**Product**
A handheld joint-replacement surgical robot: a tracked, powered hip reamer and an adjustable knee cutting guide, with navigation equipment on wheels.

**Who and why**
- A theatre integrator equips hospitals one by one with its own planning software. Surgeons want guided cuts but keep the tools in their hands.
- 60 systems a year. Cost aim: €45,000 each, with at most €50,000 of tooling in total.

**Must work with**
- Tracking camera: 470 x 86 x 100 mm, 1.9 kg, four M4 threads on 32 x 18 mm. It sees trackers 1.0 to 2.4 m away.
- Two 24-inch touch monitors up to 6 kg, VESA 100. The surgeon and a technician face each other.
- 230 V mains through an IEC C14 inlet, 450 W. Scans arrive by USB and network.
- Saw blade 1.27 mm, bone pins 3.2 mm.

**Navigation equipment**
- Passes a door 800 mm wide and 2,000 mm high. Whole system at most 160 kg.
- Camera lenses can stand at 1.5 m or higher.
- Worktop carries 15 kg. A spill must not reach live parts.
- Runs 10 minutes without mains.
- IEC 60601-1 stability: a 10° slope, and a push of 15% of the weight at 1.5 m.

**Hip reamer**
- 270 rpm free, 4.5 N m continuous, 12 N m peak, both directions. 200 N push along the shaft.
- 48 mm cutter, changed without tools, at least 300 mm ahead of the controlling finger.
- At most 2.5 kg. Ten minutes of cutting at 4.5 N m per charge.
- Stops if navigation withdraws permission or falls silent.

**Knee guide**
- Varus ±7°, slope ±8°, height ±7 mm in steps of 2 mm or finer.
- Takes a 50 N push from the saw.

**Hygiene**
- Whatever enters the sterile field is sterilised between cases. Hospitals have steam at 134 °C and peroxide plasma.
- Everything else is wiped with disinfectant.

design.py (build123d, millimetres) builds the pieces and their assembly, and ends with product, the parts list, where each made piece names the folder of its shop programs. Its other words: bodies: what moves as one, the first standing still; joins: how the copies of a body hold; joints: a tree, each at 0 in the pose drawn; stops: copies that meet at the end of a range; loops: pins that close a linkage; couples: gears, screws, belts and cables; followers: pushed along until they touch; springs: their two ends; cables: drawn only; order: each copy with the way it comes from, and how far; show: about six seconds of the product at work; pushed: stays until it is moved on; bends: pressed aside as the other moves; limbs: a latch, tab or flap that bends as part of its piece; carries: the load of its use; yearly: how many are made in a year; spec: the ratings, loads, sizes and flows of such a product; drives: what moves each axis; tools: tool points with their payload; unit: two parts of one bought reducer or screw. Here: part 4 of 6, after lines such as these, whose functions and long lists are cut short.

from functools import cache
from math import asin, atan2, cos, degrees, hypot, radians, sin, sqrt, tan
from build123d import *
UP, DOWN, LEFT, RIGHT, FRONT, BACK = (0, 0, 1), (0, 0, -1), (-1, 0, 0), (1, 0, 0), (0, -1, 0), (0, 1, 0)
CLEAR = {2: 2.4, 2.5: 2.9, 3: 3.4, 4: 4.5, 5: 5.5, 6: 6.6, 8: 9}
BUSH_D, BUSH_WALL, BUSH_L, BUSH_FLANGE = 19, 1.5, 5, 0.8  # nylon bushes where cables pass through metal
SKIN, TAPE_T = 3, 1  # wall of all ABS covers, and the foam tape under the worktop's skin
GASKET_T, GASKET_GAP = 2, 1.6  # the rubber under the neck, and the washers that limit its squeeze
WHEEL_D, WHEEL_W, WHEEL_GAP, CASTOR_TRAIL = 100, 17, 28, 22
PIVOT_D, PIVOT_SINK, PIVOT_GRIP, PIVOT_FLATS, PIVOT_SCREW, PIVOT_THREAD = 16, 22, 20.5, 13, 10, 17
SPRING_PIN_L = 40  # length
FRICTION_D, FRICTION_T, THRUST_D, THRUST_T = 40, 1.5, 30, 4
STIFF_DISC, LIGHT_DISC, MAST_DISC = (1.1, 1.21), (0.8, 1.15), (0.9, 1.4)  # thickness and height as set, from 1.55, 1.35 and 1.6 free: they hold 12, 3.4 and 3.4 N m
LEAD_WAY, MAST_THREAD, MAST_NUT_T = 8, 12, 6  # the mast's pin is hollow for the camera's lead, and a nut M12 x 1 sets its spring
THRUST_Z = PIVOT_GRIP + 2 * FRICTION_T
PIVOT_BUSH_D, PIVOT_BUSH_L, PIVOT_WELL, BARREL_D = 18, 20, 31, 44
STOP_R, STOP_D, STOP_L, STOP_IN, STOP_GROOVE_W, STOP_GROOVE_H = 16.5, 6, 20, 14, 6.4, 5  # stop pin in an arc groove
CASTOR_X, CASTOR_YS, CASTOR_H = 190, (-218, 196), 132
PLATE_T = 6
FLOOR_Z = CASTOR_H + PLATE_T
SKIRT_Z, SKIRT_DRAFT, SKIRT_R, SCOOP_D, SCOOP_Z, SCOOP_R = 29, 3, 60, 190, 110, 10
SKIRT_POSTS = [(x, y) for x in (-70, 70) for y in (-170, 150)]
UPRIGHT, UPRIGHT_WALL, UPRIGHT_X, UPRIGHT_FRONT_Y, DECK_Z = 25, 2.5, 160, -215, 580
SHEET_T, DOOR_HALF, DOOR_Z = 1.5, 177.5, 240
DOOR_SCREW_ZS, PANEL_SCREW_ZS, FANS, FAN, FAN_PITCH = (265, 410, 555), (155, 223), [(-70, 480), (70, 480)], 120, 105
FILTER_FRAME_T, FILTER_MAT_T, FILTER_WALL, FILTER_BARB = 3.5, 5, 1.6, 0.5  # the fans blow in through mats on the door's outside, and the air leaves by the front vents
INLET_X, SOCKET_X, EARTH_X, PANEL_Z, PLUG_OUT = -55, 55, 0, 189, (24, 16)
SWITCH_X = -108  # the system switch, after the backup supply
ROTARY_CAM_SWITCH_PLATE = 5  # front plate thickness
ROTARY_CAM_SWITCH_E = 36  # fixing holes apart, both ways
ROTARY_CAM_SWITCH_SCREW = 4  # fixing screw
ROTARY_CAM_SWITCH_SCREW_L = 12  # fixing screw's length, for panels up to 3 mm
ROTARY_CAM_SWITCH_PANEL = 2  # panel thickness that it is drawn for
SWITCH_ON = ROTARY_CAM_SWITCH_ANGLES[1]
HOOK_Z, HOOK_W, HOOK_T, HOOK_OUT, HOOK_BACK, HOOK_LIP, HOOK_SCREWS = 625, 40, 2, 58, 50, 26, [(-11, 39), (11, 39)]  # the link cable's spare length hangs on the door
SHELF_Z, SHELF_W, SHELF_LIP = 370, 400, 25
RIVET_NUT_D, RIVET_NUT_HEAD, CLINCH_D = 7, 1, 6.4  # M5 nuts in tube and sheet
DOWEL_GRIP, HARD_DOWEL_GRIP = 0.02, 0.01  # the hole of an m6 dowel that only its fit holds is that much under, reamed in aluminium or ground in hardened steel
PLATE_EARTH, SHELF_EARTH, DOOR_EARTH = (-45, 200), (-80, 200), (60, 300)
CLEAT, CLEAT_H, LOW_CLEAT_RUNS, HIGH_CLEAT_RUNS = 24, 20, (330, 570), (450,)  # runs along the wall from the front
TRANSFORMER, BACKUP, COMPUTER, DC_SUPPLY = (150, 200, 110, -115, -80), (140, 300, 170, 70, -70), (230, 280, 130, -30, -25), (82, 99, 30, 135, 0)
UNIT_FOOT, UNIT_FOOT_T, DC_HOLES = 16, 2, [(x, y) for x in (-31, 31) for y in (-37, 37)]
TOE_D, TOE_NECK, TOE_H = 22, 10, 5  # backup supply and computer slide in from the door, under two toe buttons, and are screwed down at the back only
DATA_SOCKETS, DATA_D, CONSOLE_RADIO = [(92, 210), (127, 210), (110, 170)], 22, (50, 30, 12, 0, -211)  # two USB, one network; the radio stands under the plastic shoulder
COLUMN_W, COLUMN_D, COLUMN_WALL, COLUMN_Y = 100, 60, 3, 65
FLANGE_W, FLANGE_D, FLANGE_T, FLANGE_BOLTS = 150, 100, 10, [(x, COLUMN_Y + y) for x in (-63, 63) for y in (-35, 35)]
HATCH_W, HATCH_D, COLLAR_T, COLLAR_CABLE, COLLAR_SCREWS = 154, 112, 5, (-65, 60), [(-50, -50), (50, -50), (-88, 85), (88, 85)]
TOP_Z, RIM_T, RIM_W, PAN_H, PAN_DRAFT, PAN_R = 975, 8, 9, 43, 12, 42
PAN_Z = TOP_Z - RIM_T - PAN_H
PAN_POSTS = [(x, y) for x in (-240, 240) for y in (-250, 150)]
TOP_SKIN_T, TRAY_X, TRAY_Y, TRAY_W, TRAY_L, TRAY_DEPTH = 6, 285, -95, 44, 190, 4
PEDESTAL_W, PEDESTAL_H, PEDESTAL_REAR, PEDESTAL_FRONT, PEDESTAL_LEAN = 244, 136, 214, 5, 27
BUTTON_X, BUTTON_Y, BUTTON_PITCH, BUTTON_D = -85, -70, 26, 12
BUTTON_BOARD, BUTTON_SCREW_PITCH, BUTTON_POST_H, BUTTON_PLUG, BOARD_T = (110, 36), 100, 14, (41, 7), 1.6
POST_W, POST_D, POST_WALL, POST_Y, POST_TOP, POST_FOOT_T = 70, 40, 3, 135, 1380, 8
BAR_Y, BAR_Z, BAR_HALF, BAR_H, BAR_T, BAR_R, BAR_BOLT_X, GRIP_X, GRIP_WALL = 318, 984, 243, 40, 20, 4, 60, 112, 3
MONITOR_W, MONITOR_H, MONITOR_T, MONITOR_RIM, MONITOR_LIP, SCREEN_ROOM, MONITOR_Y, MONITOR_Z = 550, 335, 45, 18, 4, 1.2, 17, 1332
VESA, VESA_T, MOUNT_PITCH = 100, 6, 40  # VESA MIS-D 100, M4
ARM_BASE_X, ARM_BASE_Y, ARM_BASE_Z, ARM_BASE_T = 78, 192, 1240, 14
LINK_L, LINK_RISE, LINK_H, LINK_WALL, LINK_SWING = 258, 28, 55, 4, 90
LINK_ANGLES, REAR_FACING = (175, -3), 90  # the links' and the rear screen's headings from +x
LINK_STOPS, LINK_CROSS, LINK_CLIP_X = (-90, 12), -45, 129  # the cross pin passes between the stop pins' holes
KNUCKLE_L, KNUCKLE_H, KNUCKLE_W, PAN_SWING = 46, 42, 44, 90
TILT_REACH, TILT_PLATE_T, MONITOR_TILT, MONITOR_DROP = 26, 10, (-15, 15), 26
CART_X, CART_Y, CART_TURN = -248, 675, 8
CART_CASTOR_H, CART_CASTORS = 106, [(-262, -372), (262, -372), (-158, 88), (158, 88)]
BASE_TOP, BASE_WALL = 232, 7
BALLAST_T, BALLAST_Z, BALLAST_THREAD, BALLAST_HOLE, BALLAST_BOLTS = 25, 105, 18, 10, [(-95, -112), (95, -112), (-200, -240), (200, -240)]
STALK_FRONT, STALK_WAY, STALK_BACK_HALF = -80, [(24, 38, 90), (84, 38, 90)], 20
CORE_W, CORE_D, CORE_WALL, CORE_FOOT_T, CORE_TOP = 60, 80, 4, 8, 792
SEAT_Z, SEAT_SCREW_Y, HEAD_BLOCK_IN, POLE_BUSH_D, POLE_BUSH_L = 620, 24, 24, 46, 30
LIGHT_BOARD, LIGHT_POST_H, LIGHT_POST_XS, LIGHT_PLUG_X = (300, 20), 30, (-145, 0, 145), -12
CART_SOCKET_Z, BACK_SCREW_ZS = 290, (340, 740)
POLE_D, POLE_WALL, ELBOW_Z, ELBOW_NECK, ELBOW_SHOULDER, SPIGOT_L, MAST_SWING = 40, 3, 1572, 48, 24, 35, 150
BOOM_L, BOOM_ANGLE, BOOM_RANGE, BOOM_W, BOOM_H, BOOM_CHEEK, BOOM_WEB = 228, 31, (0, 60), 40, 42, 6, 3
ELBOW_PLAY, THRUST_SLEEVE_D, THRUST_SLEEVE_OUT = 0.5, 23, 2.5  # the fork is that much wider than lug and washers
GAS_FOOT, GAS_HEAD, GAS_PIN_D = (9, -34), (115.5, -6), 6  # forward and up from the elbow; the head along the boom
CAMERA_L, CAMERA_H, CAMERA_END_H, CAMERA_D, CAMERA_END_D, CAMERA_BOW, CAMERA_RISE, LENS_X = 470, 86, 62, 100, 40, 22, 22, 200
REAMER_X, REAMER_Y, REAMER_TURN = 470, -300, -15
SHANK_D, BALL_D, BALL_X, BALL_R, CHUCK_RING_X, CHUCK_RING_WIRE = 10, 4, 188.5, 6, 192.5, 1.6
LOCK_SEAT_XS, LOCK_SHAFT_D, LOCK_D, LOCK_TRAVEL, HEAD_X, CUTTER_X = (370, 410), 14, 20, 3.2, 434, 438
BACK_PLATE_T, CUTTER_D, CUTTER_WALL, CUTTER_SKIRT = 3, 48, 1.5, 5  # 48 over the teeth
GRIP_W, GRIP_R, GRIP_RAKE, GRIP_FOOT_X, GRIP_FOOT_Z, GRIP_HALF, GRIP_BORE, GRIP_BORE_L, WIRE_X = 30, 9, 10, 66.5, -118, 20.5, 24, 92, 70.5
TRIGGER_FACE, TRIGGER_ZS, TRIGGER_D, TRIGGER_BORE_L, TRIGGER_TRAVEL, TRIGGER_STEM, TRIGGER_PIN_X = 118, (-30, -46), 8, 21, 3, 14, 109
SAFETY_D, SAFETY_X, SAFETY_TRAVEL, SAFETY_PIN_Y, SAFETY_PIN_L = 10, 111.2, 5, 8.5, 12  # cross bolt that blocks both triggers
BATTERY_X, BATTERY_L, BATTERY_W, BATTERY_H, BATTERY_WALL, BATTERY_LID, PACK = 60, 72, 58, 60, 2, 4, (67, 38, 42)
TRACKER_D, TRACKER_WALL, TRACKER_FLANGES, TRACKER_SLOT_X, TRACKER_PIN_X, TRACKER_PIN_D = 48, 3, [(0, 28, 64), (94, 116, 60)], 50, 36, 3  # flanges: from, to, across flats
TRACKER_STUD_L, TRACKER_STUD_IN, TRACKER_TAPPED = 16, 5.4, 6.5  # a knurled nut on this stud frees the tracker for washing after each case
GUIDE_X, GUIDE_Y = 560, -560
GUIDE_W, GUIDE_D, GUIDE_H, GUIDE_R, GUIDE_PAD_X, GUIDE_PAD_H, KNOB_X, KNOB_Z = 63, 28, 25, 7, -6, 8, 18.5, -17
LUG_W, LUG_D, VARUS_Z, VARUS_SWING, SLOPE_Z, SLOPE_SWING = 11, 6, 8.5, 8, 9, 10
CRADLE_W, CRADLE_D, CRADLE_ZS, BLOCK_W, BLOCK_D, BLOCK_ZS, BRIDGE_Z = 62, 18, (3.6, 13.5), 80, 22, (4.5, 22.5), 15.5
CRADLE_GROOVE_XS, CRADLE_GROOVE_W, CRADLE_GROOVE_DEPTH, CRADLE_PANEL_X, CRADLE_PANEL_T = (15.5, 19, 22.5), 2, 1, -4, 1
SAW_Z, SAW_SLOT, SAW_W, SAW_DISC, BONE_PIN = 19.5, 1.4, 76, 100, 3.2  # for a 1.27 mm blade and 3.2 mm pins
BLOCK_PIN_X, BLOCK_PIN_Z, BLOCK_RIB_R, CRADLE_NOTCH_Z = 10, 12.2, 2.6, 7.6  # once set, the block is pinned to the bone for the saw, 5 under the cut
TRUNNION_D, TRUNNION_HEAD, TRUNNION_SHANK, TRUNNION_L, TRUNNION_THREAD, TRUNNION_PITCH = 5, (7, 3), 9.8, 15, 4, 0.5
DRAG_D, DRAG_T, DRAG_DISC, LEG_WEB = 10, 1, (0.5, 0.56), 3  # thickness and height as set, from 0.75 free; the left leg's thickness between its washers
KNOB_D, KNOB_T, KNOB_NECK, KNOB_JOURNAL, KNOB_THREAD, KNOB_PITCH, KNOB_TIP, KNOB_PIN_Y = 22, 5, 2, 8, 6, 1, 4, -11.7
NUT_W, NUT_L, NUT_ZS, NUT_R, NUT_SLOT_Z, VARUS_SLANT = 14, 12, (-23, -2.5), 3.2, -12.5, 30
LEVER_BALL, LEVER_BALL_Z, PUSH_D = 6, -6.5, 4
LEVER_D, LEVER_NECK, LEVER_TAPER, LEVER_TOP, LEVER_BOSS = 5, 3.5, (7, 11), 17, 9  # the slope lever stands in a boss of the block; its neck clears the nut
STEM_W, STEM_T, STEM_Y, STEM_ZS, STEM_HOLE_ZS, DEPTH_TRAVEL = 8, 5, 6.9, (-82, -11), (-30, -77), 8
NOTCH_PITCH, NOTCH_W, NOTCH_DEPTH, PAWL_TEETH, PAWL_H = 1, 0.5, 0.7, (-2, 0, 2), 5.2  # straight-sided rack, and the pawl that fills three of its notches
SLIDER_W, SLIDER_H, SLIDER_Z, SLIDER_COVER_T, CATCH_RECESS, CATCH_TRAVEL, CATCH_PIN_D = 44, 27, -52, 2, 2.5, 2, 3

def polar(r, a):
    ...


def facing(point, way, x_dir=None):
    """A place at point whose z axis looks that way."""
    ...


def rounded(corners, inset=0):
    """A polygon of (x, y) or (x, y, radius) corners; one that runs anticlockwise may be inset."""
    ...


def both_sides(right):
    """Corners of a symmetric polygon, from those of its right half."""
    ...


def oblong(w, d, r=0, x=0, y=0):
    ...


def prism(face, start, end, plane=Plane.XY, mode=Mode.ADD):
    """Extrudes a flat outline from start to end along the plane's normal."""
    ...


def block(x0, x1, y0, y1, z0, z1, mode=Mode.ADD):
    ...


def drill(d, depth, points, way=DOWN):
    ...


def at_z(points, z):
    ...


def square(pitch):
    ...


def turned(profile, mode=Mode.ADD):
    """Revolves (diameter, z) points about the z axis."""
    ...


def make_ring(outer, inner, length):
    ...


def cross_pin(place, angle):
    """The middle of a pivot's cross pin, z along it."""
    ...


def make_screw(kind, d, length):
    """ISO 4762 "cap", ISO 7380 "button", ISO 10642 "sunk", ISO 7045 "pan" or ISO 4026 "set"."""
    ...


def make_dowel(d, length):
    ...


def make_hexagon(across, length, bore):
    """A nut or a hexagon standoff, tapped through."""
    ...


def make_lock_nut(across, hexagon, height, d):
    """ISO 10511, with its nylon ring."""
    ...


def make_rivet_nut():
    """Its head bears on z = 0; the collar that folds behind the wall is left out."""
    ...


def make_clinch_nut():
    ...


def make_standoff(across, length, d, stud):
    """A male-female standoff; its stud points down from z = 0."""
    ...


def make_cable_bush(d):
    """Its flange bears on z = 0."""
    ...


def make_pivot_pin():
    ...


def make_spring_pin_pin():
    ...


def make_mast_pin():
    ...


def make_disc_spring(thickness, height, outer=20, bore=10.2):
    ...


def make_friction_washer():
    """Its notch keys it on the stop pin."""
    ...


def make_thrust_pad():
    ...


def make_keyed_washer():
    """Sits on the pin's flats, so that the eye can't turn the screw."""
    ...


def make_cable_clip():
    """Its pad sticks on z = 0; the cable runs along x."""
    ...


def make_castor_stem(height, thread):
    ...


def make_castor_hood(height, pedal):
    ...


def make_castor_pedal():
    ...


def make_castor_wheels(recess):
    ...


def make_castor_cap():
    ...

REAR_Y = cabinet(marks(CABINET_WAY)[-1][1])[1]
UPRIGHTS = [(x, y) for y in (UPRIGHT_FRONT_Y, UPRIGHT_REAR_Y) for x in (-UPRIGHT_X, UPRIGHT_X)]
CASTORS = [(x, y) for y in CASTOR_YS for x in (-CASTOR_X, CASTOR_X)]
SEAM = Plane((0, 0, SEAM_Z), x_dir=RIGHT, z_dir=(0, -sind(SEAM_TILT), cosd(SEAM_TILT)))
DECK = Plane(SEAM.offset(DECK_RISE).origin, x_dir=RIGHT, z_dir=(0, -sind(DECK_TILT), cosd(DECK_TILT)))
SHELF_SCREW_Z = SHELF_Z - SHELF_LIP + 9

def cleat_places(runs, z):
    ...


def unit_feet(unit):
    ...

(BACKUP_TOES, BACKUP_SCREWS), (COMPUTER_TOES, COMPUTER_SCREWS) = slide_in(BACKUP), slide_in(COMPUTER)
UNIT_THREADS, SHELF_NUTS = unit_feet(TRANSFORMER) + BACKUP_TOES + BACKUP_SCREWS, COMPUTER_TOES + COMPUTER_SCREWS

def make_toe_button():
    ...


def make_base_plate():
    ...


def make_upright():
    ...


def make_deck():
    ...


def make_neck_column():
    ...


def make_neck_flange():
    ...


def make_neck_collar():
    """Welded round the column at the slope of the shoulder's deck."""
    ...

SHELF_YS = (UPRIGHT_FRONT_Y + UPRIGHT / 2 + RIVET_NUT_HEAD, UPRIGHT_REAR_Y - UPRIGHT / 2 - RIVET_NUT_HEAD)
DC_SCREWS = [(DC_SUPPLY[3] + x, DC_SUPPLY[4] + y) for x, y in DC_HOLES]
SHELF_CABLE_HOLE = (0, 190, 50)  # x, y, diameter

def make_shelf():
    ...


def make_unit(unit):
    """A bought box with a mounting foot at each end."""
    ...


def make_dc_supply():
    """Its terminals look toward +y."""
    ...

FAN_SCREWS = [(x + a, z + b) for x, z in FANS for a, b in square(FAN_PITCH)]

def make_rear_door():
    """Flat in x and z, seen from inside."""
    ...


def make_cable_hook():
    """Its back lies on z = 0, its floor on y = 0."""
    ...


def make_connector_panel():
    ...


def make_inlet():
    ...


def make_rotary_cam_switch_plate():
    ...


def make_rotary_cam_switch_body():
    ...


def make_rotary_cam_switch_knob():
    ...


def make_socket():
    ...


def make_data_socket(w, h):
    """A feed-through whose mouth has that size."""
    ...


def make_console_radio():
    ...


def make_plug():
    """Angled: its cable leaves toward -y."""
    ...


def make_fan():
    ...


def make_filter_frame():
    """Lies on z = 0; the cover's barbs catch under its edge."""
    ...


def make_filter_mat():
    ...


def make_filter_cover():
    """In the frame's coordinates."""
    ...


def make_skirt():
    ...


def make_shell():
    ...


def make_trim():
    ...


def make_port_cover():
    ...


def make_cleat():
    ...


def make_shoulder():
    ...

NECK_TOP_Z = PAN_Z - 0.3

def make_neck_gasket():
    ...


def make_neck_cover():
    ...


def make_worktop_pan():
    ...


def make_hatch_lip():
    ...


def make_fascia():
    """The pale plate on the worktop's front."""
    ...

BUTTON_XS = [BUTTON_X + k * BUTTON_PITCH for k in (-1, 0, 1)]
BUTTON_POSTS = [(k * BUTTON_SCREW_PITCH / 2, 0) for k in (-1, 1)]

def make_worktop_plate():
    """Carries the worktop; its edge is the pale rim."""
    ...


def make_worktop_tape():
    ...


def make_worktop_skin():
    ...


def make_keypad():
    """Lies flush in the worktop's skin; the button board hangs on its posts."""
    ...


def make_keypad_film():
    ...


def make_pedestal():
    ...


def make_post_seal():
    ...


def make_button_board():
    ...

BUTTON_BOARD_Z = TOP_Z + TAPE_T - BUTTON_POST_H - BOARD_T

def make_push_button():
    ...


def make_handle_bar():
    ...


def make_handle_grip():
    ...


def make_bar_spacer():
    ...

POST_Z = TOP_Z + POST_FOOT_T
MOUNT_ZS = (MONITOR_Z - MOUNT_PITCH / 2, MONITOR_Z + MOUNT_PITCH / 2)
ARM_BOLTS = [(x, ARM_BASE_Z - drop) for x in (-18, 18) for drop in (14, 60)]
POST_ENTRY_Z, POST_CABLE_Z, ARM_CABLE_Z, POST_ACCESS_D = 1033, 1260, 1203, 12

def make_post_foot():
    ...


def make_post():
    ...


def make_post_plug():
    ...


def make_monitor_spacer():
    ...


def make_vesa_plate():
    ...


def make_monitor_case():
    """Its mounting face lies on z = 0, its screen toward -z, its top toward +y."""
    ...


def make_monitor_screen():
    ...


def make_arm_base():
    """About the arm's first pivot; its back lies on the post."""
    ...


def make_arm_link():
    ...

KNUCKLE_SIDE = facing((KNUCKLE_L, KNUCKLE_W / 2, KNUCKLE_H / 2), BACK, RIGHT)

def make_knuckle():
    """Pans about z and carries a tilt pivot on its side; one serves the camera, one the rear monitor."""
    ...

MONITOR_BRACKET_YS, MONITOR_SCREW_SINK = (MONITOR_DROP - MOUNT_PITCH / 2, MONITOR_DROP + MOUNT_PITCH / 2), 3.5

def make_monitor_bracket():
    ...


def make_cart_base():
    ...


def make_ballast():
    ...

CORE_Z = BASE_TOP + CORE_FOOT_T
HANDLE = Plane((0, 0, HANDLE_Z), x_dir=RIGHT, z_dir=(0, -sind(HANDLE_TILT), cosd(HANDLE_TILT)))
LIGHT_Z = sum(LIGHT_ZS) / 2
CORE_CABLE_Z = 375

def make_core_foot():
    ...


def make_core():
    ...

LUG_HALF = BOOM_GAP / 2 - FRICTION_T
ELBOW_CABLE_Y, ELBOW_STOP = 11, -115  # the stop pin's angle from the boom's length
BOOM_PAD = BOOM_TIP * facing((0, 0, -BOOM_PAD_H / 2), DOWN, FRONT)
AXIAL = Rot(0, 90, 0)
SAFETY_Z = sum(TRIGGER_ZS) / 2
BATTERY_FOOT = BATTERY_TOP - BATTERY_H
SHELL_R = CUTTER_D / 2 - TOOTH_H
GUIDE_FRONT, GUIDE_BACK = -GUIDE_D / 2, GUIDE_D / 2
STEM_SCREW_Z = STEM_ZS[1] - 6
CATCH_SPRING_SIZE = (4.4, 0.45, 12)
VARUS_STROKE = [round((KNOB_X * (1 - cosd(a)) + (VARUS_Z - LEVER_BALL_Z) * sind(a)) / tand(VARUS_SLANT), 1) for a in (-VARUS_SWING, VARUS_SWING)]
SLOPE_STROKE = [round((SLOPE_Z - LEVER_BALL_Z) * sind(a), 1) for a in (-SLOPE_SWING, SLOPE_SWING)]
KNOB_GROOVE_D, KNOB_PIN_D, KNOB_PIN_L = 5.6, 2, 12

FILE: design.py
def make_guide_nut(slant):
    """About its thread; its slot lies at that angle to the screw."""
    with BuildPart() as nut:
        prism(oblong(NUT_W - 0.06, NUT_L, NUT_R), NUT_ZS[0] - KNOB_Z, NUT_ZS[1] - KNOB_Z)
        prism(Rot(0, 0, slant) * oblong(LEVER_BALL + 0.08, 2 * NUT_W), NUT_SLOT_Z - KNOB_Z, NUT_ZS[1] - KNOB_Z, mode=Mode.SUBTRACT)
        drill(KNOB_THREAD, NUT_L, [(0, -NUT_L / 2, 0)], BACK)
    return nut.part


def trunnion_seat(eye):
    """How far a pivot screw's head lies from the cradle's face, over three washers, the eye and both disc springs."""
    return 3 * DRAG_T + eye + sum(DRAG_DISC)


VARUS_FACE, SLOPE_FACE = (0, -LUG_D / 2 - DRAG_T, VARUS_Z), (-CRADLE_W / 2, 0, SLOPE_Z)
LUG_WINDOW_YS = (VARUS_FACE[1], VARUS_FACE[1] + trunnion_seat(LUG_D) + 0.34)
SLOPE_PILOT, SLOPE_TAPPED = TRUNNION_SHANK - trunnion_seat(LEG_WEB) + 0.56, TRUNNION_L - trunnion_seat(LEG_WEB) + 0.76
BOSS_END, LEG_X, SLOPE_PIN_HOLE = KNOB_X + LEVER_BOSS / 2, CRADLE_W / 2 + DRAG_T, TRUNNION_D - HARD_DOWEL_GRIP


def cradle_windows():
    """For the lug with its washers, for the lever and for the lever's boss."""
    return (oblong(LUG_W + 4, LUG_WINDOW_YS[1] - LUG_WINDOW_YS[0], 2.1, 0, sum(LUG_WINDOW_YS) / 2), oblong(LEVER_BALL + 0.6, 8, 2.1, KNOB_X),
            oblong(BOSS_END + 1.5 - BLOCK_PIN_X, LEVER_BOSS + 2.6, 2.1, (BOSS_END + 1.5 + BLOCK_PIN_X) / 2))


def make_guide_cradle():
    (z0, z1), half, notch, front = CRADLE_ZS, CRADLE_W / 2, BLOCK_RIB_R + 0.6, -CRADLE_D / 2
    panel = front - CRADLE_PANEL_T
    with BuildPart() as cradle:
        prism(rounded(both_sides([(half - 5, z0), (half, z0 + 2), (half, z1, 1), (BLOCK_PIN_X + notch, z1), (BLOCK_PIN_X + notch, CRADLE_NOTCH_Z, 2.1),
                                  (BLOCK_PIN_X - notch, CRADLE_NOTCH_Z, 2.1), (BLOCK_PIN_X - notch, z1)])), front, -panel, Plane.XZ)
        prism(rounded([(CRADLE_PANEL_X - CRADLE_PANEL_T, panel), (half, panel), (half, front), (CRADLE_PANEL_X, front)]), z0, z1, mode=Mode.SUBTRACT)
        for window, floor in zip(cradle_windows(), (z0, z0, CRADLE_NOTCH_Z)):
            prism(window, floor, z1, mode=Mode.SUBTRACT)
        for x in CRADLE_GROOVE_XS:
            block(x - CRADLE_GROOVE_W / 2, x + CRADLE_GROOVE_W / 2, front, front + CRADLE_GROOVE_DEPTH, z0, z1, Mode.SUBTRACT)
        drill(TRUNNION_THREAD, CRADLE_D / 2, [VARUS_FACE], FRONT)
        drill(TRUNNION_HEAD[0], CRADLE_D / 2, [(0, 0, VARUS_Z)], BACK)
        for d, depth in ((TRUNNION_D, SLOPE_PILOT), (TRUNNION_THREAD, SLOPE_TAPPED), (TRUNNION_THREAD - TRUNNION_PITCH, SLOPE_TAPPED + 2 * TRUNNION_PITCH)):
            drill(d, depth, [SLOPE_FACE], RIGHT)
        drill(TRUNNION_D + 0.05, half - BOSS_END, [(half, 0, SLOPE_Z)], LEFT)
        drill(PUSH_D, z1 - z0, [(-KNOB_X, 0, z1)])
    return cradle.part


BLOCK_PINS, RIB_FOOT = [(side * BLOCK_PIN_X, -BLOCK_D / 2, BLOCK_PIN_Z) for side in (-1, 1)], BLOCK_PIN_Z - BLOCK_RIB_R
SAW_DISC_Y = round(BLOCK_D / 2 + sqrt(SAW_DISC**2 - SAW_W**2) / 2, 1)  # a slitting saw is plunged into each face before the quench, in place of wire erosion after it


def leg_recess():
    """Takes the slope pivot's washers and springs; it is open below, to be flushed. In y and z."""
    return oblong(DRAG_D + 0.4, 2 * DRAG_D + 0.4, DRAG_D / 2 + 0.1, 0, SLOPE_Z - DRAG_D / 2)


def make_guide_block():
    z0, z1 = BLOCK_ZS
    rib = lambda a, b: [(a, BRIDGE_Z, 1.5), (a, RIB_FOOT, 1.3), (b, RIB_FOOT, 1.3), (b, BRIDGE_Z, 1.5)]
    with BuildPart() as guide:
        prism(rounded(both_sides([(0, BRIDGE_Z), *rib(BLOCK_PIN_X - BLOCK_RIB_R, BLOCK_PIN_X + BLOCK_RIB_R), (LEG_X, BRIDGE_Z, 1.6), (LEG_X, z0), (BLOCK_W / 2, z0, 2), (BLOCK_W / 2, z1, 0.5)])),
              -BLOCK_D / 2, BLOCK_D / 2, Plane.XZ)
        prism(rounded([(BLOCK_PIN_X, BRIDGE_Z + 1), (BLOCK_PIN_X, RIB_FOOT), *rib(BLOCK_PIN_X, BOSS_END)[2:], (BOSS_END + 3, BRIDGE_Z), (BOSS_END + 3, BRIDGE_Z + 1)]), -LEVER_BOSS / 2, LEVER_BOSS / 2, Plane.XZ)
        with BuildSketch(Plane.XY.offset(SAW_Z - SAW_SLOT / 2)):  # flares toward both faces
            with GridLocations(0, 2 * SAW_DISC_Y, 1, 2):
                Circle(SAW_DISC / 2)
        extrude(amount=SAW_SLOT, mode=Mode.SUBTRACT)
        prism(leg_recess(), -BLOCK_W / 2, -LEG_X - LEG_WEB, Plane.YZ, Mode.SUBTRACT)
        for side, d in ((-1, TRUNNION_D), (1, SLOPE_PIN_HOLE)):
            drill(d, BLOCK_W / 2 - LEG_X, [(side * LEG_X, 0, SLOPE_Z)], (side, 0, 0))
        drill(LEVER_D, LEVER_TOP - RIB_FOOT, [(KNOB_X, 0, RIB_FOOT)], UP)
        drill(BONE_PIN + 0.1, BLOCK_D, BLOCK_PINS, BACK)
    return guide.part


TRUNNION_RUN, TRUNNION_PILOT, TRUNNION_RELIEF, TRUNNION_SLOT = TRUNNION_D - 0.04, TRUNNION_HEAD[0] - 0.04, (3.3, 1.2), (1, 1.5)
TRUNNION_THREAD_Z = -TRUNNION_SHANK - TRUNNION_RELIEF[1]
TRUNNION = [(0, -TRUNNION_L), (TRUNNION_THREAD - 0.7, -TRUNNION_L), (TRUNNION_THREAD, 0.35 - TRUNNION_L), (TRUNNION_THREAD, TRUNNION_THREAD_Z), (TRUNNION_RELIEF[0], TRUNNION_THREAD_Z), (TRUNNION_RELIEF[0], -TRUNNION_SHANK),
            (TRUNNION_RUN - 0.6, -TRUNNION_SHANK), (TRUNNION_RUN, 0.3 - TRUNNION_SHANK), (TRUNNION_RUN, 0), (TRUNNION_PILOT, 0), (TRUNNION_PILOT, TRUNNION_HEAD[1] - 0.4), (TRUNNION_PILOT - 0.8, TRUNNION_HEAD[1]), (0, TRUNNION_HEAD[1])]


def make_trunnion():
    """The pivot screw of both axes; its slotted head bears on z = 0."""
    with BuildPart() as screw:
        turned(TRUNNION)
        prism(oblong(2 * TRUNNION_HEAD[0], TRUNNION_SLOT[0]), TRUNNION_HEAD[1] - TRUNNION_SLOT[1], TRUNNION_HEAD[1], mode=Mode.SUBTRACT)
    return screw.part


# z runs into the body from its front face; a pin that lies in the groove keeps the knob there.
KNOB_GROOVE = (KNOB_PIN_Y - GUIDE_FRONT - KNOB_PIN_D / 2 - 0.2, KNOB_PIN_Y - GUIDE_FRONT + KNOB_PIN_D / 2 + 0.03)
KNOB_RELIEF_D, KNOB_RELIEF_L = 4.6, 1.5
KNOB_THREAD_ZS = (GUIDE_BACK - NUT_L / 2 + VARUS_STROKE[0] + KNOB_RELIEF_L - 0.1, GUIDE_BACK + NUT_L / 2 + SLOPE_STROKE[1] - 0.2)
KNOB = [(0, -KNOB_NECK - KNOB_T), (KNOB_D - 1, -KNOB_NECK - KNOB_T), (KNOB_D, 0.5 - KNOB_NECK - KNOB_T), (KNOB_D, -KNOB_NECK), (KNOB_JOURNAL + 2, -KNOB_NECK), (KNOB_JOURNAL + 2, 0), (KNOB_JOURNAL - 0.04, 0),
        (KNOB_JOURNAL - 0.04, KNOB_GROOVE[0]), (KNOB_GROOVE_D, KNOB_GROOVE[0]), (KNOB_GROOVE_D, KNOB_GROOVE[1]), (KNOB_JOURNAL - 0.04, KNOB_GROOVE[1]), (KNOB_JOURNAL - 0.04, KNOB_THREAD_ZS[0] - KNOB_RELIEF_L),
        (KNOB_RELIEF_D, KNOB_THREAD_ZS[0] - KNOB_RELIEF_L), (KNOB_RELIEF_D, KNOB_THREAD_ZS[0]), (KNOB_THREAD, KNOB_THREAD_ZS[0]), (KNOB_THREAD, KNOB_THREAD_ZS[1] - 1), (KNOB_TIP - 0.05, KNOB_THREAD_ZS[1]),
        (KNOB_TIP - 0.05, GUIDE_D - 1), (KNOB_TIP - 1, GUIDE_D - 0.5), (0, GUIDE_D - 0.5)]


def make_knob():
    with BuildPart() as knob:
        turned(KNOB)
        drill(20, KNOB_T, [(*polar(16.8, 45 + 90 * k), KNOB[0][1]) for k in range(4)], UP)
    return knob.part


def shank_end(d, length):
    """The end of a lever's profile, a press fit."""
    return [(d + 0.02, length - 0.4), (d - 0.6, length), (0, length)]


PUSH_PIN = [(0, 0), (PUSH_D + 0.02, 0), *shank_end(PUSH_D, CRADLE_ZS[1] - 1 - LEVER_BALL_Z)]
SLOPE_LEVER = [(0, 0), (LEVER_NECK, 0), (LEVER_NECK, LEVER_TAPER[0]), (LEVER_D + 0.02, LEVER_TAPER[1]), *shank_end(LEVER_D, LEVER_TOP - LEVER_BALL_Z)]


def make_push_pin():
    """About its ball."""
    with BuildPart() as pin:
        Sphere(LEVER_BALL / 2)
        turned(PUSH_PIN)
    return pin.part


def make_slope_lever():
    """About its ball."""
    with BuildPart() as lever:
        Sphere(LEVER_BALL / 2)
        turned(SLOPE_LEVER)
        fillet(lever.edges(Select.NEW).filter_by(GeomType.CIRCLE), 1)
    return lever.part


CATCH_PIN_X, PAWL_BACK = -STEM_W / 2 - 2.3, 1.8
NOTCH_ZS = [SLIDER_Z + k * NOTCH_PITCH for k in range(PAWL_TEETH[0] - DEPTH_TRAVEL, PAWL_TEETH[-1] + DEPTH_TRAVEL + 1)]
STOP_PIN_X = 1.2


def make_guide_stem():
    """Flat, in x and z."""
    z0, z1 = STEM_ZS
    with BuildPart() as stem:
        with BuildSketch():
            add(oblong(STEM_W, z1 - z0, 2.5, 0, (z0 + z1) / 2))
            with Locations(*[(-STEM_W / 2, z) for z in NOTCH_ZS]):
                Rectangle(2 * NOTCH_DEPTH, NOTCH_W, mode=Mode.SUBTRACT)
            with Locations((STOP_PIN_X, SLIDER_Z)):
                SlotOverall(2 * DEPTH_TRAVEL + 3, 3.1, rotation=90, mode=Mode.SUBTRACT)
            with Locations(*[(0, z) for z in STEM_HOLE_ZS]):
                Circle(BONE_PIN / 2 + 0.8, mode=Mode.SUBTRACT)
        extrude(amount=STEM_T)
        drill(CLEAR[3], STEM_T, [(0, STEM_SCREW_Z, STEM_T)])
    return stem.part


SLIDER_BACK = GUIDE_BACK - SLIDER_COVER_T
CATCH_XS, CATCH_H, SPRING_END = (-14, 5), 13, CATCH_PIN_X - PAWL_BACK - CATCH_SPRING_SIZE[2]
SLIDER_PINS = [(x, SLIDER_Z + 9) for x in (-15, 15)]


def make_guide_plate():
    """Pinned to the bone; the stem slides in its back."""
    with BuildPart() as plate:
        prism(oblong(SLIDER_W, SLIDER_H, 3, 0, SLIDER_Z), -SLIDER_BACK, 0, Plane.XZ)
        block(-STEM_W / 2 - 0.04, STEM_W / 2 + 0.04, STEM_Y - 0.05, SLIDER_BACK, -100, 0, Mode.SUBTRACT)
        prism(oblong(CATCH_XS[1] - CATCH_XS[0] + CATCH_TRAVEL + 0.3, CATCH_H + 0.1, 3, (sum(CATCH_XS) - CATCH_TRAVEL + 0.3) / 2, SLIDER_Z), -CATCH_RECESS, 0, Plane.XZ, Mode.SUBTRACT)
        prism(oblong(-1 - SPRING_END, PAWL_H + 0.06, 1.6, (SPRING_END - 1) / 2, SLIDER_Z), -SLIDER_BACK, 0.05 - STEM_Y, Plane.XZ, Mode.SUBTRACT)
        prism(oblong(CATCH_PIN_D + CATCH_TRAVEL + 0.6, CATCH_PIN_D + 0.2, 1.55, CATCH_PIN_X - CATCH_TRAVEL / 2, SLIDER_Z), -SLIDER_BACK, 0, Plane.XZ, Mode.SUBTRACT)
        drill(3, SLIDER_BACK, [(STOP_PIN_X, 0, SLIDER_Z)], BACK)
        drill(BONE_PIN + 0.1, SLIDER_BACK, [(x, 0, z) for x, z in SLIDER_PINS], BACK)
    return plate.part


def make_guide_plate_back():
    with BuildPart() as back:
        prism(oblong(SLIDER_W, SLIDER_H, 3, 0, SLIDER_Z), 0, SLIDER_COVER_T)
        drill(BONE_PIN + 0.6, SLIDER_COVER_T, at_z(SLIDER_PINS, SLIDER_COVER_T))
        for window in (oblong(CATCH_SPRING_SIZE[2], 2.6, 1.2, SPRING_END + CATCH_SPRING_SIZE[2] / 2 + 1, SLIDER_Z), oblong(5, SLIDER_H - 8, 2.4, 0, SLIDER_Z)):  # to flush spring and rack
            prism(window, 0, SLIDER_COVER_T, mode=Mode.SUBTRACT)
    return back.part


def make_guide_catch():
    """Flat, in x and z; its button stands toward +z."""
    x0, x1 = CATCH_XS
    with BuildPart() as catch:
        prism(oblong(x1 - x0, CATCH_H, 3, (x0 + x1) / 2), 0, CATCH_RECESS)
        prism(oblong(12, 12, 3.5, x0 + 6.5), CATCH_RECESS, CATCH_RECESS + 4)
        drill(CATCH_PIN_D, CATCH_RECESS + 4, [(CATCH_PIN_X, 0, 0)], UP)
        drill(4, 0.6, [(STOP_PIN_X + 0.6, 0, CATCH_RECESS)])
    return catch.part


PAWL_YS, PAWL_TIP, PAWL_TOOTH_W = (STEM_Y + 0.05, STEM_Y + STEM_T - 0.05), -STEM_W / 2 + NOTCH_DEPTH - 0.1 - CATCH_PIN_X, NOTCH_W - 0.06
CATCH_PIN = [(0, -3.5), (CATCH_PIN_D - 0.5, -3.5), (CATCH_PIN_D + 0.03, -3.1), (CATCH_PIN_D + 0.03, PAWL_YS[0]), (8, PAWL_YS[0]), (8, PAWL_YS[1]), (0, PAWL_YS[1])]


def make_catch_pin():
    """Its head is the pawl; the teeth point along x."""
    root = PAWL_TIP - NOTCH_DEPTH - 0.7
    teeth = [p for z in PAWL_TEETH for p in ((root, z - PAWL_TOOTH_W / 2, 0.75), (PAWL_TIP, z - PAWL_TOOTH_W / 2), (PAWL_TIP, z + PAWL_TOOTH_W / 2), (root, z + PAWL_TOOTH_W / 2, 0.75))]
    flank = lambda side: [(root, side * PAWL_H / 2), (PAWL_TIP - NOTCH_DEPTH, side * (PAWL_TEETH[-1] + PAWL_TOOTH_W / 2))][::-side]
    with BuildPart() as pin:
        turned([*CATCH_PIN[:4], (0, PAWL_YS[0])])
        prism(rounded([(-PAWL_BACK, -PAWL_H / 2, 0.5), *flank(-1), *teeth[1:-1], *flank(1), (-PAWL_BACK, PAWL_H / 2, 0.5)]), *PAWL_YS)
    return pin.part


# ---------------------------------------------------------------- places
def turn(place, way):
    """A direction given at a place, in the product's frame."""
    return [round(v, 5) for v in Plane(place).from_local_coords(Vector(way)) - place.position]


def spot(place, point=(0, 0, 0)):
    return [round(v, 3) for v in Plane(place).from_local_coords(Vector(point))]


def heads(points, way, place=Location()):
    """Places of screws whose heads look that way."""
    return [place * facing(p, way) for p in points]


CART = Pos(CART_X, CART_Y, 0) * Rot(0, 0, CART_TURN)
CONSOLE_WHEELS = [Pos(x, y, 0) for x, y in CASTORS]
CART_WHEELS = [CART * Pos(x, y, 0) * Rot(0, 0, a) for (x, y), a in zip(CART_CASTORS, (180, 0, 0, 0))]
AXLE = Pos(0, CASTOR_TRAIL, WHEEL_D / 2) * AXIAL
REAR = facing((0, REAR_Y - SHEET_T, 0), BACK, LEFT)
# The rivet nuts for the shelf, then for door and panel, each with its upright.
RIVET_NUTS = [*((facing((x, SHELF_YS[y > 0], SHELF_SCREW_Z), FRONT if y > 0 else BACK), k) for k, (x, y) in enumerate(UPRIGHTS, 1)),
              *((facing((x, REAR_Y - SHEET_T, z), BACK), k) for z in DOOR_SCREW_ZS + PANEL_SCREW_ZS for k, (x, y) in enumerate(UPRIGHTS, 1) if y > 0)]
# Earth studs of connector panel, base plate, shelf and door: where the head bears, and the metal's thickness.
EARTHS = [(REAR * Pos(EARTH_X, PANEL_Z, SHEET_T), SHEET_T), (facing((*PLATE_EARTH, CASTOR_H), DOWN), PLATE_T), (facing((*SHELF_EARTH, SHELF_Z - SHEET_T), DOWN), SHEET_T), (REAR * Pos(*DOOR_EARTH, SHEET_T), SHEET_T)]
CLEATS = cleat_places(LOW_CLEAT_RUNS, FLOOR_Z) + cleat_places(HIGH_CLEAT_RUNS, DECK_Z + PLATE_T)
TOES = heads(at_z(BACKUP_TOES, FLOOR_Z) + at_z(COMPUTER_TOES, SHELF_Z), UP)
SWITCH, HOOK, FILTERS = REAR * Pos(SWITCH_X, PANEL_Z, SHEET_T) * Rot(0, 0, 90), REAR * Pos(0, HOOK_Z, SHEET_T), [REAR * Pos(x, z, SHEET_T) for x, z in FANS]
SWITCH_BODY = SWITCH * Pos(0, 0, ROTARY_CAM_SWITCH_PANEL - SHEET_T)
DATA_PLACES = [REAR * Pos(x, z, SHEET_T) for x, z in DATA_SOCKETS]
PAN = Pos(0, 0, TOP_Z - RIM_T - 0.2)
FRONT_MONITOR = facing((0, MONITOR_Y + MONITOR_T, MONITOR_Z), BACK, LEFT)
OVER_WASHER = Pos(0, 0, FRICTION_T)
SWING = Pos(ARM_BASE_X, ARM_BASE_Y, ARM_BASE_Z)
LINK_1 = SWING * OVER_WASHER * Rot(0, 0, LINK_ANGLES[0])
FOLD = LINK_1 * Pos(LINK_L, 0, LINK_RISE + LINK_H)
LINK_2 = FOLD * OVER_WASHER * Rot(0, 0, LINK_ANGLES[1] - LINK_ANGLES[0])
WRIST = LINK_2 * Pos(LINK_L, 0, LINK_RISE + LINK_H)
WRIST_KNUCKLE = WRIST * OVER_WASHER * Rot(0, 0, REAR_FACING - LINK_ANGLES[1])
SCREEN_TILT = WRIST_KNUCKLE * KNUCKLE_SIDE
REAR_MONITOR = SCREEN_TILT * facing((TILT_REACH + TILT_PLATE_T + VESA_T, MONITOR_DROP, -KNUCKLE_W / 2), LEFT, DOWN)
MONITORS = (FRONT_MONITOR, REAR_MONITOR)

STALK_BACK = CART * facing((0, -STALK_FRONT - SKIN, 0), BACK, LEFT)
STALK_FACE = CART * facing((0, STALK_FRONT + SKIN, 0), FRONT, RIGHT)
LIGHT = CART * facing((0, -CORE_D / 2 - LIGHT_POST_H, LIGHT_Z), FRONT, UP)
LOOP = CART * HANDLE.location
SWIVEL = CART * facing((0, 0, SEAT_Z + FRICTION_T), DOWN, BACK)
ELBOW = CART * Pos(0, 0, ELBOW_Z)
BOOM = ELBOW * Rot(-BOOM_ANGLE, 0, 0)
GAS_LOW, GAS_HIGH = Vector(spot(ELBOW, (0, -GAS_FOOT[0], GAS_FOOT[1]))), Vector(spot(BOOM, (0, -GAS_HEAD[0], GAS_HEAD[1])))
ACROSS = turn(CART, LEFT)
PAN_PIVOT = BOOM * BOOM_PAD
HEAD_TILT = PAN_PIVOT * OVER_WASHER * KNUCKLE_SIDE
CAMERA = HEAD_TILT * facing((TILT_REACH + TILT_PLATE_T, CAMERA_RISE, -KNUCKLE_W / 2), BACK, DOWN)
CABLE_BUSHES = [(DECK.location * Pos(*COLLAR_CABLE, -SKIN), "Neck collar-1"), *((facing((0, POST_Y - POST_D / 2, z), FRONT), "Post-1") for z in (POST_ENTRY_Z, POST_CABLE_Z)),
                (facing((0, POST_Y + POST_D / 2 + ARM_BASE_T, ARM_CABLE_Z), BACK), "Arm base-1"), *((CART * facing((0, k * CORE_D / 2, z), (0, k, 0)), "Core-1") for k, z in ((-1, CORE_CABLE_Z), (1, CART_SOCKET_Z)))]
# Each friction pivot with its stop pin's angle, its disc spring and its pin's angle.
PIVOTS = [(SWING, 180 - LINK_SWING, STIFF_DISC, 0), (FOLD, LINK_STOPS[0], STIFF_DISC, LINK_CROSS), (WRIST, LINK_STOPS[1], LIGHT_DISC, LINK_CROSS), (SCREEN_TILT, 180, STIFF_DISC, 90),
          (PAN_PIVOT, 0, LIGHT_DISC, 90), (HEAD_TILT, 180, LIGHT_DISC, 90), (SWIVEL, 0, MAST_DISC, 0)]
PINNED = [(place, angle) for place, _, disc, angle in PIVOTS if disc != MAST_DISC]  # the pole stands on the mast's pivot
ELBOW_AXIS = BOOM * facing((-BOOM_W / 2, 0, 0), RIGHT, FRONT)

HEEL = (BATTERY_X + BATTERY_L / 2 - 2, GRIP_FOOT_Z + BATTERY_FOOT + 2)
DOME_X = CUTTER_X + CUTTER_SKIRT
REAMER_PITCH = degrees(atan2(-HEEL[1], DOME_X - HEEL[0]) - asin((SHELL_R - 2) / hypot(HEEL[1], DOME_X - HEEL[0])))
REAMER = Pos(REAMER_X, REAMER_Y, 2) * Rot(0, 0, REAMER_TURN) * Rot(0, REAMER_PITCH, 0) * Pos(-HEEL[0], 0, -HEEL[1])
BARREL = REAMER * AXIAL
GRIP_FOOT = REAMER * Pos(0, 0, GRIP_FOOT_Z)
TRIGGERS = [REAMER * Pos(0, 0, z) * AXIAL for z in TRIGGER_ZS]
CHUCK_BALLS = [BARREL * facing((0, side * BALL_R, BALL_X), (0, side, 0)) for side in (-1, 1)]
TRACKER_NUT, TRACKER_STUD_OUT = REAMER * facing((0, 0, 0), LEFT), TRACKER_STUD_L - TRACKER_STUD_IN - TRACKER_WALL
SAFETY_BOLT = REAMER * facing((SAFETY_X, 0, SAFETY_Z), BACK)

GUIDE = Pos(GUIDE_X, GUIDE_Y, GUIDE_BACK) * Rot(-90, 0, 0)
KNOBS = [GUIDE * facing((side * KNOB_X, GUIDE_FRONT, KNOB_Z), BACK, RIGHT) * Rot(0, 0, a) for side, a in ((-1, -10), (1, 35))]
TRUNNIONS = [(GUIDE * facing(VARUS_FACE, BACK, RIGHT), LUG_D), (GUIDE * facing(SLOPE_FACE, LEFT, BACK), LEG_WEB)]  # each with its eye's thickness
flat = lambda y, z=0: GUIDE * facing((0, y, z), FRONT, RIGHT)

if __name__ == "__main__":
    button = lambda d, length: make_screw("button", d, length)
    cap = lambda d, length: make_screw("cap", d, length)
    each = lambda places, piece: [place * piece for place in places]
    stack = lambda z, piece, *only: [place * Pos(0, 0, z) * Rot(0, 0, a) * piece for place, a, disc, _ in PIVOTS if disc in only or not only]
    assembly = Compound(children=[
        Pos(0, 0, CASTOR_H) * make_base_plate(),  # Base plate-1
        *each([Pos(x, y, FLOOR_Z) * Rot(0, 0, 180 * (y < 0)) for x, y in UPRIGHTS], make_upright()),  # Upright
        Pos(0, 0, DECK_Z) * make_deck(),  # Deck-1
        Pos(0, COLUMN_Y, DECK_Z + PLATE_T) * make_neck_column(),  # Neck column-1
        DECK.location * Pos(0, 0, -SKIN - COLLAR_T) * make_neck_collar(),  # Neck collar-1
        Pos(0, 0, TOP_Z - RIM_T - FLANGE_T) * make_neck_flange(),  # Neck flange-1

        *each(heads(at_z(SKIRT_POSTS, CASTOR_H), DOWN), make_standoff(8, CASTOR_H - SKIRT_Z - SKIN, 5, PLATE_T)),  # Skirt standoff
        Pos(0, 0, FLOOR_Z) * make_skirt(),  # Skirt-1
        *each(heads(at_z(SKIRT_POSTS, SKIRT_Z), DOWN), button(5, 12)),  # Skirt screw
        *each(CONSOLE_WHEELS, make_castor_stem(CASTOR_H, 25)),  # Console castor stem
        *each(CONSOLE_WHEELS, make_castor_hood(CASTOR_H, False)),  # Console castor hood
        *each(CONSOLE_WHEELS, make_castor_pedal()),  # Console castor pedal
        *each([p * AXLE for p in CONSOLE_WHEELS], make_castor_wheels(84)),  # Console castor wheels
        *each([p * AXLE * Rot(a, 0, 0) * Pos(0, 0, WHEEL_GAP / 2 + WHEEL_W - 2) for p in CONSOLE_WHEELS for a in (0, 180)], make_castor_cap()),  # Console castor cap
        *each(heads(at_z(CASTORS, FLOOR_Z), UP), make_lock_nut(18, 10.8, 14.4, 12)),  # Castor nut
        Pos(*TRANSFORMER[3:], FLOOR_Z) * make_unit(TRANSFORMER),  # Isolation transformer-1
        Pos(*BACKUP[3:], FLOOR_Z) * make_unit(BACKUP),  # Backup supply-1
        *each(heads(at_z(unit_feet(TRANSFORMER) + BACKUP_SCREWS, FLOOR_Z + UNIT_FOOT_T), UP), button(5, 8)),  # Power unit screw
        *each(TOES, make_toe_button()),  # Toe button
        *each([place * Pos(0, 0, TOE_H) for place in TOES], button(5, 10)),  # Toe screw
        Pos(0, 0, SHELF_Z) * make_shelf(),  # Shelf-1
        Pos(*COMPUTER[3:], SHELF_Z) * make_unit(COMPUTER),  # Computer-1
        *each(heads(at_z(COMPUTER_SCREWS, SHELF_Z + UNIT_FOOT_T), UP), button(5, 8)),  # Computer screw
        *each(heads(at_z(SHELF_NUTS, SHELF_Z - SHEET_T), DOWN), make_clinch_nut()),  # Computer nut
        Pos(*DC_SUPPLY[3:], SHELF_Z) * make_dc_supply(),  # DC supply-1
        *each(heads(at_z(DC_SCREWS, SHELF_Z - SHEET_T), DOWN), make_ring(7, 3.2, 0.5)),  # DC supply washer
        *each(heads(at_z(DC_SCREWS, SHELF_Z - SHEET_T - 0.5), DOWN), make_screw("pan", 3, 4)),  # DC supply screw
        Pos(*SHELF_CABLE_HOLE[:2], SHELF_Z) * make_cable_bush(SHELF_CABLE_HOLE[2]),  # Shelf bush-1
        *each([place * Pos(0, 0, -RIVET_NUT_HEAD) for place, _ in RIVET_NUTS], make_rivet_nut()),  # Rivet nut
        *each([place * Pos(0, 0, SHEET_T) for place, _ in RIVET_NUTS[:4]], button(5, 16)),  # Shelf screw
        make_shell(),  # Cabinet shell-1
        make_port_cover(),  # Port cover-1
        make_trim(),  # Trim-1
        *each(CLEATS, make_cleat()),  # Cleat
        *each([p * Pos(0, 0, CLEAT_H) for p in CLEATS], button(5, 25)),  # Cleat screw
        REAR * make_connector_panel(),  # Connector panel-1
        REAR * Pos(INLET_X, PANEL_Z, SHEET_T) * make_inlet(),  # Mains inlet-1
        *each([REAR * Pos(INLET_X + x, PANEL_Z, SHEET_T + 3) for x in (-20, 20)], make_screw("sunk", 3, 8)),  # Inlet screw
        *each(heads([(INLET_X + x, PANEL_Z, 0) for x in (-20, 20)], DOWN, REAR), make_hexagon(5.5, 2.4, 3)),  # Inlet nut
        SWITCH_BODY * make_rotary_cam_switch_body(),  # System switch body-1
        SWITCH * make_rotary_cam_switch_plate(),  # System switch plate-1
        SWITCH * Rot(0, 0, -SWITCH_ON) * make_rotary_cam_switch_knob(),  # System switch knob-1
        *each(heads(at_z(square(ROTARY_CAM_SWITCH_E), ROTARY_CAM_SWITCH_PLATE / 2), UP, SWITCH), make_screw("pan", ROTARY_CAM_SWITCH_SCREW, ROTARY_CAM_SWITCH_SCREW_L)),  # Switch screw
        *each([place for place, _ in EARTHS], button(6, 16)),  # Earth stud
        *each([place * facing((0, 0, -t), DOWN) for place, t in EARTHS], make_ring(11, 6.4, 0.7)),  # Earth toothed washer
        *each([place * facing((0, 0, -t - 0.7), DOWN) for place, t in EARTHS], make_hexagon(10, 5.2, 6)),  # Earth nut
        *each([REAR * Pos(SOCKET_X, PANEL_Z, SHEET_T), STALK_BACK * Pos(0, CART_SOCKET_Z, SKIN)], make_socket()),  # Link socket
        *each([REAR * facing((SOCKET_X, PANEL_Z, 0), DOWN), STALK_BACK * facing((0, CART_SOCKET_Z, 0), DOWN)], make_hexagon(19, 3, 16)),  # Link socket nut
        *each([REAR * Pos(SOCKET_X, PANEL_Z, SHEET_T), STALK_BACK * Pos(0, CART_SOCKET_Z, SKIN)], make_plug()),  # Link plug
        *each(DATA_PLACES[:2], make_data_socket(12.5, 5.1)),  # USB socket
        DATA_PLACES[2] * make_data_socket(11.9, 8.2),  # Network socket-1
        *each(heads(at_z(DATA_SOCKETS, 0), DOWN, REAR), make_hexagon(27, 4, DATA_D)),  # Data socket nut
        Pos(*CONSOLE_RADIO[3:], DECK_Z + PLATE_T) * make_console_radio(),  # Console radio-1
        REAR * make_rear_door(),  # Rear door-1
        *each(heads(at_z(FANS, -25), UP, REAR), make_fan()),  # Fan
        *each(FILTERS, make_filter_frame()),  # Filter frame
        *each(heads(at_z(FAN_SCREWS, SHEET_T + FILTER_FRAME_T), UP, REAR), make_screw("sunk", 4, 40)),  # Fan screw
        *each(heads(at_z(FAN_SCREWS, -25), DOWN, REAR), lock_nut := make_lock_nut(7, 3.2, 5, 4)),  # Fan nut
        *each([place * Pos(0, 0, FILTER_FRAME_T) for place in FILTERS], make_filter_mat()),  # Filter mat
        *each(FILTERS, make_filter_cover()),  # Filter cover
        HOOK * make_cable_hook(),  # Cable hook-1
        *each(heads(at_z(HOOK_SCREWS, HOOK_T), UP, HOOK), button(4, 12)),  # Hook screw
        *each(heads(at_z(HOOK_SCREWS, -SHEET_T), DOWN, HOOK), lock_nut),  # Hook nut
        *each([place * Pos(0, 0, SHEET_T) for place, _ in RIVET_NUTS[4:]], button(5, 16)),  # Door screw
        SEAM.location * make_shoulder(),  # Shoulder-1
        DECK.location * make_neck_gasket(),  # Neck gasket-1
        *each(heads(at_z(COLLAR_SCREWS, 0), UP, DECK.location), make_ring(12, 6.4, GASKET_GAP)),  # Gasket washer
        Pos(0, 0, NECK_TOP_Z) * make_neck_cover(),  # Neck cover-1
        *each(heads(at_z(COLLAR_SCREWS, GASKET_GAP + SKIN), UP, DECK.location), button(5, 16)),  # Collar screw
        Pos(0, 0, TOP_Z - RIM_T) * make_worktop_plate(),  # Worktop plate-1
        *each(heads(at_z(PAN_POSTS, TOP_Z - RIM_T), DOWN), make_standoff(8, PAN_H - SKIN, 5, 7)),  # Pan standoff
        PAN * make_worktop_pan(),  # Worktop pan-1
        Pos(0, 0, PAN_Z + SKIN) * make_hatch_lip(),  # Hatch lip-1
        *each(heads(at_z(PAN_POSTS, PAN_Z), DOWN), button(5, 12)),  # Pan screw
        PAN * make_fascia(),  # Fascia-1
        Pos(0, 0, TOP_Z) * make_worktop_tape(),  # Worktop tape-1
        Pos(0, 0, TOP_Z + TAPE_T) * make_worktop_skin(),  # Worktop skin-1
        Pos(BUTTON_X, BUTTON_Y, TOP_Z + TAPE_T) * make_keypad(),  # Keypad-1
        Pos(0, 0, TOP_Z + TAPE_T + TOP_SKIN_T) * make_keypad_film(),  # Keypad film-1
        Pos(BUTTON_X, BUTTON_Y, BUTTON_BOARD_Z) * make_button_board(),  # Button board-1
        Pos(BUTTON_X, BUTTON_Y, BUTTON_BOARD_Z + BOARD_T) * make_push_button(),  # Power button-1
        *each([Pos(x, BUTTON_Y, BUTTON_BOARD_Z + BOARD_T) for x in BUTTON_XS[::2]], make_push_button()),  # Function button
        *each(heads(at_z(BUTTON_POSTS, BUTTON_BOARD_Z), DOWN, Pos(BUTTON_X, BUTTON_Y, 0)), make_screw("pan", 2.9, 9.5)),  # Button board screw
        *each([Pos(x, BAR_Y, TOP_Z) for x in (-BAR_BOLT_X, BAR_BOLT_X)], make_bar_spacer()),  # Handle spacer
        Pos(0, BAR_Y, BAR_Z) * make_handle_bar(),  # Handle bar-1
        *each(heads([(x, BAR_Y, TOP_Z - RIM_T) for x in (-BAR_BOLT_X, BAR_BOLT_X)], DOWN), cap(8, 30)),  # Handle bolt
        *each([facing((side * GRIP_X, BAR_Y, BAR_Z + BAR_H / 2), (side, 0, 0), (0, side, 0)) for side in (-1, 1)], make_handle_grip()),  # Handle grip
        Pos(0, 0, TOP_Z) * make_post_foot(),  # Post foot-1
        Pos(0, POST_Y, POST_Z) * make_post(),  # Post-1
        *each(heads(at_z(FLANGE_BOLTS, POST_Z), UP), cap(8, 25)),  # Neck bolt
        Pos(0, 0, TOP_Z + TAPE_T + TOP_SKIN_T) * make_pedestal(),  # Pedestal-1
        Pos(0, POST_Y, TOP_Z + TAPE_T + TOP_SKIN_T + PEDESTAL_H) * make_post_seal(),  # Post seal-1
        Pos(0, POST_Y, POST_TOP) * make_post_plug(),  # Post plug-1
        *each([place for place, _ in CABLE_BUSHES], make_cable_bush(BUSH_D)),  # Cable bush
        *each(MONITORS, make_monitor_case()),  # Monitor case
        *each(MONITORS, make_monitor_screen()),  # Monitor screen
        *each(MONITORS, make_vesa_plate()),  # VESA plate
        *each([m * Pos(x, y, VESA_T) for m in MONITORS for x, y in square(VESA)], button(4, 12)),  # VESA screw
        FRONT_MONITOR * Pos(0, 0, VESA_T) * make_monitor_spacer(),  # Monitor spacer-1
        *each(heads([(0, POST_Y - POST_D / 2 + POST_WALL, z) for z in MOUNT_ZS], BACK), cap(5, 55)),  # Monitor bolt
        SWING * make_arm_base(),  # Arm base-1
        *each(heads([(x, POST_Y + POST_D / 2 - POST_WALL, z) for x, z in ARM_BOLTS], FRONT), cap(6, 16)),  # Arm base screw
        *each([LINK_1, LINK_2], make_arm_link()),  # Arm link
        *each([WRIST_KNUCKLE, PAN_PIVOT * OVER_WASHER], make_knuckle()),  # Knuckle
        SCREEN_TILT * make_monitor_bracket(),  # Monitor bracket-1
        *each(heads([(TILT_REACH + MONITOR_SCREW_SINK, y, -KNUCKLE_W / 2) for y in MONITOR_BRACKET_YS], LEFT, SCREEN_TILT), cap(5, 12)),  # Monitor bracket screw
        *each([link * facing((LINK_CLIP_X, 0, LINK_H - LINK_WALL), DOWN, RIGHT) for link in (LINK_1, LINK_2)], make_cable_clip()),  # Cable clip
        *each([place * Rot(0, 0, a) for place, a in PINNED], make_pivot_pin()),  # Pivot pin
        *each([cross_pin(place, a) * Pos(0, 0, SPRING_PIN_L / 2) * Rot(0, 0, 90) for place, a in PINNED], make_spring_pin_pin()),  # Cross pin
        SWIVEL * make_mast_pin(),  # Mast pin-1
        *stack(-STOP_IN, Pos(STOP_R, 0, 0) * make_dowel(STOP_D, STOP_L)),  # Stop pin
        *stack(0, washer := make_friction_washer()),  # Friction washer
        ELBOW_AXIS * Pos(0, 0, BOOM_CHEEK) * Rot(0, 0, -ELBOW_STOP) * washer,  # Friction washer-8
        ELBOW_AXIS * Pos(0, 0, BOOM_W / 2 + LUG_HALF - ELBOW_PLAY) * Rot(0, 0, -ELBOW_STOP) * washer,  # Friction washer-9
        *stack(FRICTION_T + (PIVOT_GRIP - PIVOT_BUSH_L) / 2, bush := make_ring(PIVOT_BUSH_D, PIVOT_D + 0.02, PIVOT_BUSH_L)),  # Pivot bush
        ELBOW_AXIS * Pos(0, 0, (BOOM_W - PIVOT_BUSH_L) / 2) * bush,  # Pivot bush-8
        *stack(THRUST_Z - FRICTION_T, make_thrust_pad()),  # Thrust pad
        *each([place * Pos(0, 0, THRUST_Z) * Rot(0, 0, a) for place, _, _, a in PIVOTS], make_keyed_washer()),  # Keyed washer
        *stack(THRUST_Z + THRUST_T, make_disc_spring(*LIGHT_DISC), LIGHT_DISC),  # Light disc spring
        *stack(THRUST_Z + THRUST_T, stiff := make_disc_spring(*STIFF_DISC), STIFF_DISC),  # Stiff disc spring
        ELBOW_AXIS * Pos(0, 0, BOOM_W + THRUST_SLEEVE_OUT) * stiff,  # Stiff disc spring-4
        *each([place * Pos(0, 0, THRUST_Z + THRUST_T + disc[1]) for place, _, disc, _ in PIVOTS if disc != MAST_DISC], button(PIVOT_SCREW, 16)),  # Pivot screw, thread lock
        ELBOW_AXIS * Pos(0, 0, BOOM_W + THRUST_SLEEVE_OUT + STIFF_DISC[1]) * button(PIVOT_SCREW, 16),  # Pivot screw, thread lock-7
        SWIVEL * Pos(0, 0, THRUST_Z + THRUST_T) * make_disc_spring(*MAST_DISC, 25, 12.2),  # Mast disc spring-1
        SWIVEL * Pos(0, 0, THRUST_Z + THRUST_T + MAST_DISC[1]) * make_hexagon(18, MAST_NUT_T, MAST_THREAD),  # Mast nut, thread lock-1
        CART * make_cart_base(),  # Cart base-1
        CART * Pos(0, 0, BALLAST_Z) * make_ballast(),  # Ballast-1
        *each(heads(at_z(BALLAST_BOLTS, BALLAST_Z), DOWN, CART), cap(8, 40)),  # Ballast bolt
        *each(CART_WHEELS, make_castor_stem(CART_CASTOR_H, 15)),  # Cart castor stem
        *each(CART_WHEELS, make_castor_hood(CART_CASTOR_H, True)),  # Cart castor hood
        *each([p * AXLE for p in CART_WHEELS], make_castor_wheels(72)),  # Cart castor wheels
        CART * Pos(0, 0, BASE_TOP) * make_core_foot(),  # Core foot-1
        CART * Pos(0, 0, CORE_Z) * make_core(),  # Core-1
